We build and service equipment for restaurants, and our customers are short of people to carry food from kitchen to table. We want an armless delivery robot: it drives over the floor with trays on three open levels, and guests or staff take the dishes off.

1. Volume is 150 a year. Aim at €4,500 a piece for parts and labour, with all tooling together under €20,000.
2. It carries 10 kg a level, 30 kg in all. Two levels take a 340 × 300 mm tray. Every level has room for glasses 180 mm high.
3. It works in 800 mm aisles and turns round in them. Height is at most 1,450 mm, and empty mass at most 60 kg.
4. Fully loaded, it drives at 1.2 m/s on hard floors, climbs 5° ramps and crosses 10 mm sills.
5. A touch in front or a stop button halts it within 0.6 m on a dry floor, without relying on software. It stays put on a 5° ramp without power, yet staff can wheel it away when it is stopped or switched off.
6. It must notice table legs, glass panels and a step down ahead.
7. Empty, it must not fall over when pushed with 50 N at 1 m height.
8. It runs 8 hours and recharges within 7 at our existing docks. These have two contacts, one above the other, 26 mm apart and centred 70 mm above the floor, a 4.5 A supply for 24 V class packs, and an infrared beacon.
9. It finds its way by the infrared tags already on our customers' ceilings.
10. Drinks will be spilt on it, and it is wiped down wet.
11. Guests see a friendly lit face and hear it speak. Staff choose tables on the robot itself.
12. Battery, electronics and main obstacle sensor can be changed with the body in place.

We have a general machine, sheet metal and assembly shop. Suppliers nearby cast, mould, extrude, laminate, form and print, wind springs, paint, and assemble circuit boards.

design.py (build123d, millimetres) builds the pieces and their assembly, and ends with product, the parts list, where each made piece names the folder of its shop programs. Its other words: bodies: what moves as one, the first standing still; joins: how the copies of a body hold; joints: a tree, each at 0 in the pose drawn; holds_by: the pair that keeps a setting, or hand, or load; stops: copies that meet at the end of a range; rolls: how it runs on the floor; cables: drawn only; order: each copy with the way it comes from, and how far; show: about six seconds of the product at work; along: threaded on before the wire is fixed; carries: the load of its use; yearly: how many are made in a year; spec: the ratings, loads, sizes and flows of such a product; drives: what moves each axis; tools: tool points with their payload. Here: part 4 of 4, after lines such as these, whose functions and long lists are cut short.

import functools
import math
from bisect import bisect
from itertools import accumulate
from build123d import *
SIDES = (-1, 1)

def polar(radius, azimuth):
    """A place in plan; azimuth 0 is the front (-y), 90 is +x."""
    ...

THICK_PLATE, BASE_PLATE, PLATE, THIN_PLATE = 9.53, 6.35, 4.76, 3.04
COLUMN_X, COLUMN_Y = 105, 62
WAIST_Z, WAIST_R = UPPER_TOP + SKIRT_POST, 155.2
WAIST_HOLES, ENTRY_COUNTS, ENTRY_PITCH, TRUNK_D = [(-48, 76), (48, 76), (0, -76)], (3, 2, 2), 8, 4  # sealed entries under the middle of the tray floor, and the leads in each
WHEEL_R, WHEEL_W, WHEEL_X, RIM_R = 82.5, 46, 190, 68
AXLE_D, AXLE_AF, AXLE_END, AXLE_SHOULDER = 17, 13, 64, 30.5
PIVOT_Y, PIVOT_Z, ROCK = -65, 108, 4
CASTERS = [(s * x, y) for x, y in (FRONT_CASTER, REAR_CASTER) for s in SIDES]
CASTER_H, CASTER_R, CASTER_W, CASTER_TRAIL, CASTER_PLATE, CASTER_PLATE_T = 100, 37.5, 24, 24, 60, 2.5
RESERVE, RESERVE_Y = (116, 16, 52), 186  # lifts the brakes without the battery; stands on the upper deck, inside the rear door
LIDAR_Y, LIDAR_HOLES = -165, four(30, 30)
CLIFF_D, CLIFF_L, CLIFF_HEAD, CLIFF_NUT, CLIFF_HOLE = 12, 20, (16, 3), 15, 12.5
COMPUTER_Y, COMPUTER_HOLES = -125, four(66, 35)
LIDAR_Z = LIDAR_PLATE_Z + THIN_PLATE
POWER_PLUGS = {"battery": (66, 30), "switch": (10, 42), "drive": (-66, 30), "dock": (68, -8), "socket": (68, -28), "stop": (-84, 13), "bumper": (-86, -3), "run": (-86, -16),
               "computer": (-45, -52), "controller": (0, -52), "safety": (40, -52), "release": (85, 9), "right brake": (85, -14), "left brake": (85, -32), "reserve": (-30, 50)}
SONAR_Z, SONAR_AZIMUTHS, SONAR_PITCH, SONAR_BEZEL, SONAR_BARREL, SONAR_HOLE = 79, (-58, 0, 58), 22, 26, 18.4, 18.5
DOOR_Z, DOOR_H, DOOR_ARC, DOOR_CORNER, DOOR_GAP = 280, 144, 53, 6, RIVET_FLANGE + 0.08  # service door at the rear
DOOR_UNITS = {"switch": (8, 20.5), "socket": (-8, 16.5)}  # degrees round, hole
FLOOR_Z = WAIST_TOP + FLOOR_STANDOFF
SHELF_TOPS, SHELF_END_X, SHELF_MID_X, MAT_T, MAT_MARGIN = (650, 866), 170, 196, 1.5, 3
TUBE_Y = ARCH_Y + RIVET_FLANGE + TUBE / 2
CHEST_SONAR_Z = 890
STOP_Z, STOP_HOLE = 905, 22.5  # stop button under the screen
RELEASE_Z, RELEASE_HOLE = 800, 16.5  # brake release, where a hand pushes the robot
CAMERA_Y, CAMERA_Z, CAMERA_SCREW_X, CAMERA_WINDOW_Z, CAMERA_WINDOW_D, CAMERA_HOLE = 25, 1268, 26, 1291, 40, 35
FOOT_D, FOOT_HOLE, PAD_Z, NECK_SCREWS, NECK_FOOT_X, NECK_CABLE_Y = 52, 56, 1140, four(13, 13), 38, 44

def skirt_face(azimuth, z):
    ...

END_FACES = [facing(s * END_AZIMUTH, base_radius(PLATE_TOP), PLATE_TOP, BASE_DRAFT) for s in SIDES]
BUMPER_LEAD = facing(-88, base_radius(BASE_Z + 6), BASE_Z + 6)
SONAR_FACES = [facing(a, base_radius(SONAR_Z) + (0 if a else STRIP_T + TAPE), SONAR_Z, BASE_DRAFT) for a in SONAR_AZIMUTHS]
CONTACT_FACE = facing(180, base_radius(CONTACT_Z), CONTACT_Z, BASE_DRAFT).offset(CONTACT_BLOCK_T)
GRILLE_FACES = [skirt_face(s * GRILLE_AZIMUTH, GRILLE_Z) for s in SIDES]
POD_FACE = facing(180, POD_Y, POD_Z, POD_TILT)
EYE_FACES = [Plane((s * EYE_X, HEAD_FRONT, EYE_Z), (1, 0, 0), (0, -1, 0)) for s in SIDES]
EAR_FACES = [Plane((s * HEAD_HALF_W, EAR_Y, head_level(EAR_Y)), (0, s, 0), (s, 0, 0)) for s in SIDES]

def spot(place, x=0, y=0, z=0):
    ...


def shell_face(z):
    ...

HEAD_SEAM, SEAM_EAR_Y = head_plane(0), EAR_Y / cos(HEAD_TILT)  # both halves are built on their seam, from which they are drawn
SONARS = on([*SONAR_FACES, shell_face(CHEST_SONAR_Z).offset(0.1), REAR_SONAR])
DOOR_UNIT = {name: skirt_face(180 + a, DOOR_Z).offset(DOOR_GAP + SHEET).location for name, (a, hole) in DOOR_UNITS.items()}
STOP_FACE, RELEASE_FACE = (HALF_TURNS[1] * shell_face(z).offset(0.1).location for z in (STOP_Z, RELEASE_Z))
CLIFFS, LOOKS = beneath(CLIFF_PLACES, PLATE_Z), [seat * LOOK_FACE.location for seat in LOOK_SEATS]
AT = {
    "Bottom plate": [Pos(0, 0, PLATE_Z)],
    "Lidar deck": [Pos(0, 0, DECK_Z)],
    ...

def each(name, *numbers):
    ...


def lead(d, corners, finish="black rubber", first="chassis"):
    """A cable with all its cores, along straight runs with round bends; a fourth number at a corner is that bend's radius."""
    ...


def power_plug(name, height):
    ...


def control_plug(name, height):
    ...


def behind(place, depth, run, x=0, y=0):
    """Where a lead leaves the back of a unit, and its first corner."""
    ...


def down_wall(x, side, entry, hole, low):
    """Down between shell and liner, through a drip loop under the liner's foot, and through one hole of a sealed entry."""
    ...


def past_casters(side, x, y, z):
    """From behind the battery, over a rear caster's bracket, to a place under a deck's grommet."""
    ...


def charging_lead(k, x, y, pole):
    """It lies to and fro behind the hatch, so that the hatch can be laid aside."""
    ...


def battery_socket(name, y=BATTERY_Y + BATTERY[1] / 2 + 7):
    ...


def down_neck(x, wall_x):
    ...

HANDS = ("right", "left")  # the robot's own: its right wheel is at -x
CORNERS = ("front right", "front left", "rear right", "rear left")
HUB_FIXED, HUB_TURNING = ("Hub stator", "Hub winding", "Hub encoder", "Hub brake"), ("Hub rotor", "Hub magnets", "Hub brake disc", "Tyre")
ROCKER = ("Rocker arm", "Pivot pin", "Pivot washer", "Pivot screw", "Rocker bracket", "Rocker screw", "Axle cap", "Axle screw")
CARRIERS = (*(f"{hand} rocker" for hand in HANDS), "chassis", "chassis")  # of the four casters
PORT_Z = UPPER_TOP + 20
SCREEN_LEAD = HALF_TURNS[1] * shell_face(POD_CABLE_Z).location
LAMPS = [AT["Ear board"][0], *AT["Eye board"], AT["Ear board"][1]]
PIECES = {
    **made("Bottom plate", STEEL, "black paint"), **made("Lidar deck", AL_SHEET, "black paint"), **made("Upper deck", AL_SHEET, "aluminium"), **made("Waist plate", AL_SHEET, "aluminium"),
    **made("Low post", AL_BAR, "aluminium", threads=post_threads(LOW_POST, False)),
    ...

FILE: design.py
# Rails
#   25.6 V, 20 A: battery, 25 A fuse and main switch on the power board; charged with 4.5 A from the contacts or the socket, through diodes and a 7 A fuse
#   25.6 V, 18 A peak, drives: relay on the power board to the motor driver, precharged through 10 ohm
#   25.6 V, 0.9 A, brakes: through a pole of their own on the drive relay, as turning motors would feed them from the drive rail, and chopped to 40 % once they have lifted; or straight from the battery or the reserve battery, through diodes and the release button; a 2 A fuse in each feed
#   25.6 V, 0.6 Ah, reserve battery: filled from the power board while the robot charges; feeds only the release button
#   12 V, 3 A: 5 A converter on the power board; computer, chest lamp, head lamps; the controller shuts it off at a tenth of the charge, which is kept for the brake release
#   5 V, 2 A: converter on the power board; controller board, sonars, cliff sensors, dock receivers, audio amplifier
#   5 V, USB: computer; lidar, camera with its LEDs, touch screen
#   driving takes 70 W (converters 39, brakes 3, relays and driver 3, wheels 25): 8.2 hours from nine tenths of 640 Wh
# Loads and inputs
#   hub motors with encoders: motor driver, one lead each through the axle; the driver hangs on the controller's CAN
#   hub brakes: power board; their two cores leave the motor's lead at the driver's plug
#   sonars, dock receivers and the battery's charge counter: controller, RS485; one chain in the base's front, one in the hatch
#   cliff sensors: controller, an RS485 chain of their own, with the two rear ones on branches from the front corners; a floor that is too far, or no answer, stops the drives
#   eye and ear boards in a chain, chest board: the controller's two lamp switches; speakers: its amplifier
#   plugs that could be mixed up are of different kinds; only those that may change places are alike
# Stopping
#   the stop button has a contact in the feed and one in the return of a self-holding relay, and the safety edge a third switch in its feed
#   either contact, a touch of the edge, or a broken or crushed lead drops that relay, which opens the drive relay and takes the run line off the driver's stop input, without software; a charger's plug shorts the line
#   the motors so lose their supply and the brakes shut within 0.1 s: 0.56 m from 1.2 m/s when loaded; they then hold 6 degrees
#   the driver's stop input is set to let the motors coast: its 1.5 m/s2 on top of the brakes' 1.6 would lift the loaded rear casters
#   both relays stay open until a reset on the screen; the controller refuses it if only one of the button's contacts had opened
#   the controller reads both contacts, edge, run line, drive rail and dock singly, and can open the drive relay; it can bridge the edge alone, to back off
#   while the release button is held the brakes are off, also with the robot stopped or switched off, and it can be wheeled away
# Each lead is drawn to its socket, without its plug
CABLES = [
    lead(7, [battery_socket("power"), battery_socket("power", 243), (72, 241, 119), (120, 192, 117), (116, 130, 116), (116, 130, 262), *power_plug("battery", 262)], "red rubber"),
    lead(3.5, [battery_socket("data"), battery_socket("data", 236), (-75, 234, 120), (-122, 186, 120), (-118, 130, 120), (-118, 130, 252), *control_plug("battery", 252)], "grey rubber"),
    lead(6, [(-30, 55, WAIST_Z - 15), (-30, 80, WAIST_Z - 15), (-30, 100, 335), *power_plug("drive", 275)], "red rubber"),
    lead(3, [(15, 55, WAIST_Z - 15), (15, 70, WAIST_Z - 15), (15, 70, 300), (-20, 97, 250), *power_plug("run", 250)], "yellow rubber"),
    *(lead(7, [(s * (WHEEL_X - AXLE_END), 0, WHEEL_R), (s * 70, 0, WHEEL_R), (s * 70, 62, 116), (s * 111, 120, 116), (s * 111, 120, 222), (s * 130, 85, 238), (s * 132, 22, 300), (s * 128, 22, WAIST_Z - 22), (s * 71, 22, WAIST_Z - 22)], first=f"{hand} rocker") for s, hand in zip(SIDES, HANDS)),
    *(lead(3, [(s * 71, 32, WAIST_Z - 22), (s * 86, 32, WAIST_Z - 22), (s * 86, 52, 345), *power_plug(f"{hand} brake", 345 - 10 * (s > 0))]) for s, hand in zip(SIDES, HANDS)),
    lead(3, charging_lead(0, 128, 122, 2.5)),
    lead(3, charging_lead(1, 122, 113, -2.5), "red rubber"),
    lead(4, [*behind(DOOR_UNIT["socket"], 16, 20), (40, 90, 272), *power_plug("socket", 268)]),
    lead(6, [*behind(DOOR_UNIT["switch"], 24, 22), (-18, 108, 266), (24, 108, 284), *power_plug("switch", 284)], "red rubber"),
    lead(3, [(POWER_PLUGS["reserve"][0], RESERVE_Y - RESERVE[1] / 2, 238), *power_plug("reserve", 238)], "red rubber"),
    lead(TRUNK_D, [spot(STOP_FACE, 10, 0, -22), spot(STOP_FACE, 38.5, 0, -22), (-38.5, TUBE_Y + 2, 860), *down_wall(-38.5, 1, 0, 2, 350), *power_plug("stop", 272)], "yellow rubber"),
    lead(TRUNK_D, [spot(RELEASE_FACE, 7, 0, -19), spot(RELEASE_FACE, 46, 0, -19), (-46, TUBE_Y + 2, 765), *down_wall(-46, 1, 0, 1, 322), *power_plug("release", 312)], "red rubber"),
    lead(4, [*behind(BUMPER_LEAD.location, 0, 20), spot(BUMPER_LEAD.location, 0, 80, -20), (-215, 105, 116), (-125, 116, 116), (-125, 116, 240), *power_plug("bumper", 240)], "orange rubber"),
    lead(4, [(-45, COMPUTER_Y + 56, PORT_Z), (-45, -50, PORT_Z), (-76, -40, 240), (-76, 40, 240), *power_plug("computer", 240)], "red rubber"),
    *(lead(4, [*power_plug(source, 242)[::-1], *control_plug(target, 242)]) for source, target in (("controller", "power"), ("safety", "safety"))),
    lead(3, [(0, COMPUTER_Y + 56, PORT_Z + 1), *control_plug("usb", PORT_Z + 1)], "blue rubber"),
    lead(3.5, [(-5, 55, WAIST_Z - 15), (-5, 72, WAIST_Z - 15), (-5, 72, 285), *control_plug("can", 265)], "grey rubber"),
    # the lidar's lead rises at the rear, so that it follows the drawer out
    lead(4, [(20, LIDAR_Y + 42.5, LIDAR_Z + 12), (20, 105, LIDAR_Z + 12), (113, 112, LIDAR_Z + 12), (113, 112, 217), (98, 92, 234), (80, 45, 262), (84, COMPUTER_Y + 18, PORT_Z), (62, COMPUTER_Y + 18, PORT_Z)], "blue rubber"),
    *(lead(3, [*behind(SONARS[k], 15, 16, SONAR_PITCH / 2), *((*polar(232, SONAR_AZIMUTHS[k] + a), 132) for a in (5, 53)), *behind(SONARS[k + 1], 15, 16, -SONAR_PITCH / 2)[::-1]], "grey rubber") for k in (0, 1)),
    lead(3, [*behind(SONARS[0], 15, 30, -SONAR_PITCH / 2), (-185, -110, 125), (-105, -100, 125), (-105, -100, 256), *control_plug("base sonar", 256)], "grey rubber"),
    lead(3, [*behind(LOOKS[1], CLIFF_L, 16, -2), (120, -17, 250), *control_plug("cliff sensors", 250)], "grey rubber"),
    lead(3, [*behind(LOOKS[1], CLIFF_L, 22, 2), (135, -22, 335), (-135, -22, 335), *behind(LOOKS[0], CLIFF_L, 22, -2)[::-1]], "grey rubber"),
    lead(3, [*behind(LOOKS[0], CLIFF_L, 14, 2), (-138, -30, 262), (-107, -110, 250), (-107, -110, 126), (-183, -166, 118), spot(CLIFFS[0], 2, -3, -CLIFF_L)], "grey rubber"),
    *(lead(3, [*behind(a, CLIFF_L, 72, 2, 2), *behind(b, CLIFF_L, 72, -2, 2)[::-1]], "grey rubber") for a, b in zip(CLIFFS, CLIFFS[1:3])),
    # to the rear floor sensors, outside the wheels and over the casters' brackets
    *(lead(3, [*behind(a, CLIFF_L, 46, s * 3), *((s * x, y, z) for x, y, z in ((232, -95, 100), (232, 95, 100), (202, 152, 115), (160, 200, 115), (108, 232, 104))), *behind(b, CLIFF_L, 42)[::-1]], "grey rubber")
      for s, a, b in zip(SIDES, CLIFFS[:3:2], CLIFFS[3:])),
    *(lead(3, [*behind(SONARS[4], 15, 11, s * SONAR_PITCH / 2), *behind(at, 15, 11, -s * 2)[::-1]], "grey rubber") for s, at in zip(SIDES, AT["Dock receiver"])),
    lead(4, [*behind(AT["Dock receiver"][1], 15, 20, 2), (25, 245, 104), (25, 224, 104), (-44, 224, 104), (-44, 224, 131), *past_casters(-1, -126, 126, 131), (-126, 126, 258), (-84, 88, 258), *control_plug("rear sensors", 258)], "grey rubber"),
    lead(TRUNK_D, [*behind(SONARS[3], 15, 14, SONAR_PITCH / 2), (48, -TUBE_Y - 2, CHEST_SONAR_Z - 3), *down_wall(48, -1, 2, 1, 275), (5, -31, 275), *control_plug("chest sonar", 262)], "grey rubber"),
    lead(TRUNK_D, [*behind(AT["Chest board"][0], 0, 46), (-48, -204, 950), (-48, -TUBE_Y - 2, 890), *down_wall(-48, -1, 2, 0, 320), *control_plug("chest lamp", 290)]),
    lead(TRUNK_D, [*behind(SCREEN_LEAD, -9.5, 29), (43, TUBE_Y + 2, 925), *down_wall(43, 1, 1, 0, 295), (45, -48, 295), (45, -48, PORT_Z), (45, COMPUTER_Y + 56, PORT_Z)], "blue rubber"),
    lead(TRUNK_D, [(0, CAMERA_Y + 8, CAMERA_Z - 7), (0, CAMERA_Y + 8, 1245), (3, NECK_CABLE_Y, 1200), *down_neck(3, 53), *down_wall(53, 1, 1, 1, 305), (24, -48, 305), (24, -48, PORT_Z), (24, COMPUTER_Y + 56, PORT_Z)], "blue rubber"),
    lead(TRUNK_D, [*behind(LAMPS[0], 0, 50, -2), (-3, NECK_CABLE_Y, 1205), *down_neck(-3, -53), *down_wall(-53, 1, 0, 0, 335), *control_plug("head lamps", 320)]),
    *(lead(3, [*behind(a, 0, 30, 2), *behind(b, 0, 30, -2)[::-1]]) for a, b in zip(LAMPS, LAMPS[1:])),
    *(lead(3, [*behind(at, 27, 20), *control_plug(f"{side} speaker", 265)]) for at, side in zip(AT["Speaker"], ("left", "right"))),
]


def put(names, way=(0, 0, 1), travel=60):
    return {"put": each(names) if isinstance(names, str) else names, "from": [round(v, 4) for v in way], "travel": travel}


def along(name, travel=30, *numbers):
    """Steps for copies that come in along their own z axis."""
    ways = {}
    for copy in each(name, *numbers):
        at = AT[name][int(copy.rpartition("-")[2]) - 1]
        ways.setdefault(tuple(round(v, 4) + 0 for v in spot(at, z=1) - spot(at)), []).append(copy)
    return [put(names, way, travel) for way, names in ways.items()]


def group(name, steps, way=(0, 0, 1), travel=100):
    return [{"group": name, "steps": steps}, put(["@" + name], way, travel)]


def of_side(name, k):
    """The copies on the -x (k = 0) or the +x side."""
    return each(name)[k::2]


def battery_stop(k, name, pad, way_in):
    return [{"group": f"stop {k}", "steps": [put(name), put([pad], (BACK, FRONT)[k - 1], 15)]}, {**way_in, "put": [f"@stop {k}"]}, *along("Stop screw", 15, 2 * k - 1, 2 * k)]


def caster(k):
    return [put([f"Caster {part}-{k}" for part in ("plate", "fork", "wheel")], BELOW, 110), *along("Caster screw", 30, *range(4 * k - 3, 4 * k + 1))]


def rocker(k):
    """The arm takes its pin and its caster on the bench, goes into its post, and is set on the dowels with it."""
    n, outward = k + 1, (SIDES[k], 0, 0)
    arm = group(f"arm {n}", [put([f"Rocker arm-{n}"]), *along("Pivot pin", 90, n), put([f"Rocker bracket-{n}"]), *along("Rocker screw", 30, n, n + 2), *caster(n)], outward, 60)
    return group(f"rocker {n}", [put([f"Pivot post-{n}"]), *along("Pivot bush", 20, n, n + 2), *arm, *along("Pivot washer", 10, n), *along("Pivot screw", 20, n)], travel=150)


def cliff_sensor(k):
    return [*along("Cliff sensor", 25, k), put([f"Sensor nut-{k}"], spot(AT["Cliff sensor"][k - 1], z=-1) - spot(AT["Cliff sensor"][k - 1]), 25)]


def shelf(k):
    """A shelf takes its brackets on the bench, and so sets the distance between the walls."""
    return [*group(f"shelf {k}", [put([f"Shelf-{k}"]), put(each("Shelf bracket", k, k + 2), BELOW), put(each("Shelf screw")[4 * k - 4:4 * k], BELOW), put([f"Shelf mat-{k}"])], ACROSS, 400)]


BELOW, FRONT, BACK, ACROSS = (0, 0, -1), (0, -1, 0), (0, 1, 0), (1, 0, 0)

ORDER = [
    put("Bottom plate"), *along("Pivot dowel", 15), *along("Buffer"), *(step for k in (1, 2, 3, 4, 5) for step in cliff_sensor(k)),
    *along("Caster post"), put("Caster bracket"), *along("Bracket screw"), *caster(3), *caster(4),
    put("Battery tray"), *along("Tray screw"), *battery_stop(1, "Front stop", "Front pad-1", put("Front stop")),
    put("Angle"), *along("Angle nut", 8), *along("Angle screw"), put("Low post"), *rocker(0), *rocker(1), *along("Column foot screw"),
    *group("lidar deck", [put("Lidar deck"), put(each("Battery pad", 1, 2), BELOW), put("Wheel guard"), *along("Guard screw"), put("Lidar guide"), *along("Guide screw"), put(each("Deck grommet", 1, 2, 3, 4), travel=15)]),
    put("Gap post"),
    *(put([c for part in (*HUB_FIXED, *HUB_TURNING, "Hub bearing") for c in of_side(part, k)], BELOW, 170) for k in (0, 1)), put("Axle cap", BELOW), *along("Axle screw", 60),
    *group("base cover", [put("Base shell"), put("Front strip", FRONT), put("Safety edge", FRONT, 300),
                          *(put([f"Sonar-{k + 1}", *each("Sonar can", 2 * k + 1, 2 * k + 2)], face.z_dir, 25) for k, face in enumerate(SONAR_FACES)),
                          *along("Hatch rivet nut", 15)], travel=200),
    *along("Base screw"), *(put([f"Bumper end-{k + 1}"], face.z_dir, 30) for k, face in enumerate(END_FACES)), *along("Bumper screw"),
    put("Upper deck"), put(each("Deck grommet", 5, 6, 7, 8), travel=15), *group("band", [put("Lidar band"), *along("Band rivet nut", 15)], travel=80), *along("Band screw"),
    *(step for k in (1, 2) for step in group(f"look-ahead {k}", [put([f"Sensor bracket-{k}"]), *cliff_sensor(k + 5)])), *along("Sensor bracket screw"),
    *along("Board standoff"), put("Power board"), put("Controller board"), *along("Board screw"), put("Computer"), *along("Computer screw"), put("Reserve battery"), put("Skirt post"),
    *group("skirt", [put("Skirt"), *(put([f"{name}-{k + 1}"], -face.z_dir, 30) for name in ("Speaker holder", "Speaker") for k, face in enumerate(GRILLE_FACES)),
                     *along("Door rivet nut", 15)], travel=220),
    *group("waist", [put("Waist plate"), put("Motor driver", BELOW), *along("Driver screw"), put(each("Triple grommet") + each("Waist grommet"), travel=15), *along("Leg dowel", 15)]),
    *along("Column top screw"), put("Waist band", travel=90), *along("Skirt screw"),
    put("Upright"), *along("Leg screw", 35), *along("Wall rivet nut", 15), *along("Top rivet nut", 15), put("Top bridge"), *along("Bridge screw"),
    *group("neck bracket", [put("Neck bracket"), *along("Neck nut", 8)]), *along("Neck bracket screw"), *along("Floor standoff"),
    *group("floor", [put("Tray floor"), put("Sill seal", BELOW, 15), put(["Floor joint-1"], BACK, 15), put(["Floor joint-2"], FRONT, 15)]), *along("Floor screw"),
    *group("liner", [put("Liner"), *along("Wall spacer", 15), {"put": each("Opening seal"), "in_place": "wound"}], ACROSS, 400),
    *shelf(1), *shelf(2), *along("Wall screw"), *along("Cable clip", 15), {"put": each("Shelf joint"), "in_place": "poured"},
    *group("front", [put("Front shell"), put(each("Shell block", 1, 2), BACK), put(each("Shell insert", 1, 2, 3, 4), BACK, 12), put(each("Crown block", 1, 2) + each("Sill block", 1, 2), BACK), put("Seam pin", BACK, 30),
                     put(["Sonar-4", *each("Sonar can", 7, 8)], shell_face(CHEST_SONAR_Z).z_dir, 25), put("Chest surround", FRONT, 100), *along("Chest board"), *along("Chest board screw"),
                     *along("Chest rim"), *along("Chest lens")], FRONT, 300),
    *group("rear", [put("Rear shell"), put(each("Shell block", 3, 4), FRONT), put(each("Shell insert", 5, 6, 7, 8), FRONT, 12), put(each("Crown block", 3, 4) + each("Sill block", 3, 4), FRONT),
                    put("Screen pod", POD_FACE.z_dir, 80), *along("Screen"), *along("Stop button", 40), *along("Release button", 40),
                    *(put(nut, -shell_face(z).z_dir.rotate(Axis.Z, 180), 40) for nut, z in (("Stop button nut", STOP_Z), ("Release nut", RELEASE_Z)))], BACK, 300),
    *along("Shell screw"),
    put("Neck"),

    *group("lower head", [put("Head bottom"), put("Head foot", HEAD_SEAM.z_dir, 80), *along("Head insert", 12)]), *along("Neck screw"), *along("Head standoff"),
    *group("face", [put("Visor"), *(step for name in ("Eye ring", "Pupil", "Ear bezel", "Ear ring", "Ear disc") for step in along(name, 15)),
                    *(step for k, face in enumerate(EYE_FACES + EAR_FACES) for kind, n in [(("Eye", "Ear")[k // 2], k % 2 + 1)] for step in group(f"lamp {k + 1}", [
                        put([f"{kind} baffle-{n}"]), put([f"{kind} board-{n}"], -face.z_dir, 15), *along("Lamp screw", 15, 2 * k + 1, 2 * k + 2)], -face.z_dir, 20))]),
    *group("head top", [put("Head top"), put("Cap block", BELOW, 100), put("Camera", BELOW), *along("Camera screw"), *along("Camera window")]),
    *along("Head screw"),
    *group("lidar", [put("Lidar plate"), put("Lidar"), *along("Lidar screw"), put("Lidar hatch"), *along("Lidar plate screw")], BACK, 480), *along("Lidar hatch screw"),
    put("Battery", BACK, 420), *battery_stop(2, "Battery stop", "Battery pad-3", {"path": [[0, 0, 2], [0, 80, 0]]}),
    *group("hatch", [put("Contact block"), *along("Contact insert", 12), *along("Charging contact", 12), *along("Contact screw"), *along("Contact lug", 20), *along("Lug screw", 20),
                     put(["Sonar-5", *each("Sonar can", 9, 10)], CONTACT_FACE.z_dir, 25), *along("Dock receiver", 25)], BACK, 60),
    *along("Hatch screw"),
    *group("door", [put("Service door"), put("Drip strip", FRONT), *along("Main switch"), *along("Charge socket"),
                    *(put(nut, -skirt_face(180 + DOOR_UNITS[unit][0], DOOR_Z).z_dir, 30) for nut, unit in (("Switch nut", "switch"), ("Socket nut", "socket")))], skirt_face(180, DOOR_Z).z_dir, 60),
    *along("Door screw"),
]


def joined(how, first, second):
    """Joins of copies in turn, one for each of the first; where the second list is shorter, its copies each take several."""
    a, b = (each(n) if isinstance(n, str) else n for n in (first, second))
    return [[copy, b[k * len(b) // len(a)], how] for k, copy in enumerate(a)]


product = {
    "name": "Restaurant delivery robot",
    "yearly": 150,
    "pieces": PIECES,
    "bodies": {
        "chassis": ["Bottom plate-1"],
        **{f"{hand} rocker": [*(c for name in (*ROCKER, *HUB_FIXED) for c in of_side(name, k)), f"Caster plate-{k + 1}", *each("Caster screw")[4 * k:4 * k + 4]] for k, hand in enumerate(HANDS)},
        **{f"{hand} wheel": [c for name in (*HUB_TURNING, "Hub bearing") for c in of_side(name, k)] for k, hand in enumerate(HANDS)},
        **{f"{corner} fork": [f"Caster fork-{k + 1}"] for k, corner in enumerate(CORNERS)},
        **{f"{corner} caster": [f"Caster wheel-{k + 1}"] for k, corner in enumerate(CORNERS)},
    },
    "joins": [
        *joined("press", "Pivot pin", "Rocker arm"), *joined("press", "Pivot bush", 2 * each("Pivot post")), *joined("press", "Pivot dowel", "Bottom plate"),
        *joined("snap", "Deck grommet", ["Lidar deck-1", "Upper deck-1"]), *joined("snap", each("Triple grommet") + each("Waist grommet"), "Waist plate"), *joined("press", "Leg dowel", "Waist plate"),
        # the inserts are melted in, not pressed cold
        *joined("press", "Contact insert", "Contact block"), *joined("press", "Shell insert", "Shell block"), *joined("press", "Head insert", "Head foot"),
        # rivet nuts are upset behind their sheet, and clinch nuts press the sheet into their groove
        *([c, f"Upright-{k}", "crimp"] for c, k in zip(each("Wall rivet nut") + each("Top rivet nut"), (2, 1, 1, 2, 4, 3, 3, 4, 2, 1, 3, 4))),
        *joined("crimp", "Hatch rivet nut", "Base shell"), *joined("crimp", "Band rivet nut", "Lidar band"), *joined("crimp", "Door rivet nut", "Skirt"), *joined("crimp", "Angle nut", "Angle"), *joined("crimp", "Neck nut", "Neck bracket"),
        # bonded for good
        *joined("glue", "Speaker holder", "Skirt"), *joined("glue", "Wall spacer", "Liner"),
        *(join for name in ("Shell block", "Crown block", "Sill block") for join in joined("glue", name, ["Front shell-1", "Rear shell-1"])),
        *joined("glue", "Seam pin", each("Crown block", 1, 2) + each("Sill block", 1, 2)), *joined("glue", "Chest surround", "Front shell"), *joined("glue", "Screen pod", "Rear shell"), *joined("glue", "Chest rim", "Chest surround"),
        *joined("glue", [c for name in ("Eye ring", "Ear ring", "Ear bezel", "Eye baffle", "Ear baffle") for c in each(name)], "Visor"),
        *joined("glue", "Pupil", "Eye ring"), *joined("glue", "Ear disc", "Ear ring"), *joined("glue", "Camera window", "Cap block"),
        *joined("glue", "Cap block", "Head top"), *joined("glue", "Head foot", "Head bottom"),
        # held by adhesive tape or a bead of sealant, which is cut to change them
        *joined("glue", ["Front strip-1", "Safety edge-1", *each("Sonar", 1, 2, 3)], "Base shell"), *joined("glue", ["Sonar-4"], "Front shell"), *joined("glue", "Speaker", "Speaker holder"),
        *joined("glue", "Chest lens", "Chest surround"), *joined("glue", "Screen", "Screen pod"), *joined("glue", "Shelf mat", "Shelf"), *joined("glue", "Visor", "Head bottom"),
        *joined("glue", ["Sonar-5", *each("Dock receiver")], "Contact block"), *joined("glue", "Battery pad", ["Lidar deck-1", "Lidar deck-1", "Battery stop-1"]), *joined("glue", "Reserve battery", "Upper deck"), *joined("glue", "Front pad", "Front stop"), *joined("glue", "Drip strip", "Service door"),
        *joined("glue", each("Cable clip") + each("Opening seal") + each("Shelf joint"), "Liner"), *joined("glue", "Shelf joint", 2 * each("Shelf")), *joined("glue", each("Floor joint") + each("Sill seal"), "Tray floor"),
    ],
    "joints": [
        # the floor sets each rocker, through its two wheels
        *({"name": f"{hand} suspension", "type": "hinge", "on": "chassis", "moves": f"{hand} rocker", "at": [s * COLUMN_X, PIVOT_Y, PIVOT_Z], "axis": [1, 0, 0], "range": [-ROCK, ROCK], "holds_by": "load"} for s, hand in zip(SIDES, HANDS)),
        *({"name": f"{hand} drive", "type": "hinge", "on": f"{hand} rocker", "moves": f"{hand} wheel", "at": [s * WHEEL_X, 0, WHEEL_R], "axis": [1, 0, 0]} for s, hand in zip(SIDES, HANDS)),
        *({"name": f"{corner} swivel", "type": "hinge", "on": carrier, "moves": f"{corner} fork", "at": [x, y, CASTER_H - 10], "axis": [0, 0, 1]} for corner, carrier, (x, y) in zip(CORNERS, CARRIERS, CASTERS)),
        *({"name": f"{corner} roll", "type": "hinge", "on": f"{corner} fork", "moves": f"{corner} caster", "at": [x, y + CASTER_TRAIL, CASTER_R], "axis": [1, 0, 0]} for corner, (x, y) in zip(CORNERS, CASTERS)),
    ],
    "stops": [{"joint": f"{hand} suspension", "at": at, "between": [f"Rocker arm-{k + 1}", buffer]} for k, hand in enumerate(HANDS) for at, buffer in zip((ROCK, -ROCK), of_side("Buffer", k))],
    # the wheels brake through their driver; without power their spring brakes hold, until the release button is pressed
    "drives": [{"joint": f"{hand} drive", "by": [f"Hub stator-{k + 1}", f"Hub rotor-{k + 1}"], "rated": 5, "peak": 13, "speed": 834, "brake": True} for k, hand in enumerate(HANDS)],  # 1.2 m/s
    "rolls": {"along": list(FRONT), "wheels": [*([f"{hand} drive", f"Tyre-{k + 1}"] for k, hand in enumerate(HANDS)), *([f"{corner} roll", f"Caster wheel-{k + 1}"] for k, corner in enumerate(CORNERS))]},
    "tools": [{"on": copy, "at": [0, 0, z], "payload_kg": 10} for copy, z in zip(("Tray floor-1", *each("Shelf")), (FLOOR_Z + THIN_PLATE, *SHELF_TOPS))],
    "carries": [{"on": [copy], "newtons": 100} for copy in ("Tray floor-1", *each("Shelf"))],
    "cables": CABLES,
    "order": ORDER,
    "show": [
        {"light": True, "seconds": 0.5},
        {"move": {"roll": 900}, "seconds": 2.5},
        {"move": {f"{corner} swivel": 180 for corner in CORNERS}, "seconds": 0.7},
        {"move": {"roll": 0}, "seconds": 2},
    ],
    "spec": {"size": [None, None, 1294], "grams": 50000, "volts": 25.6, "watts": 70, "run_hours": 8},
}
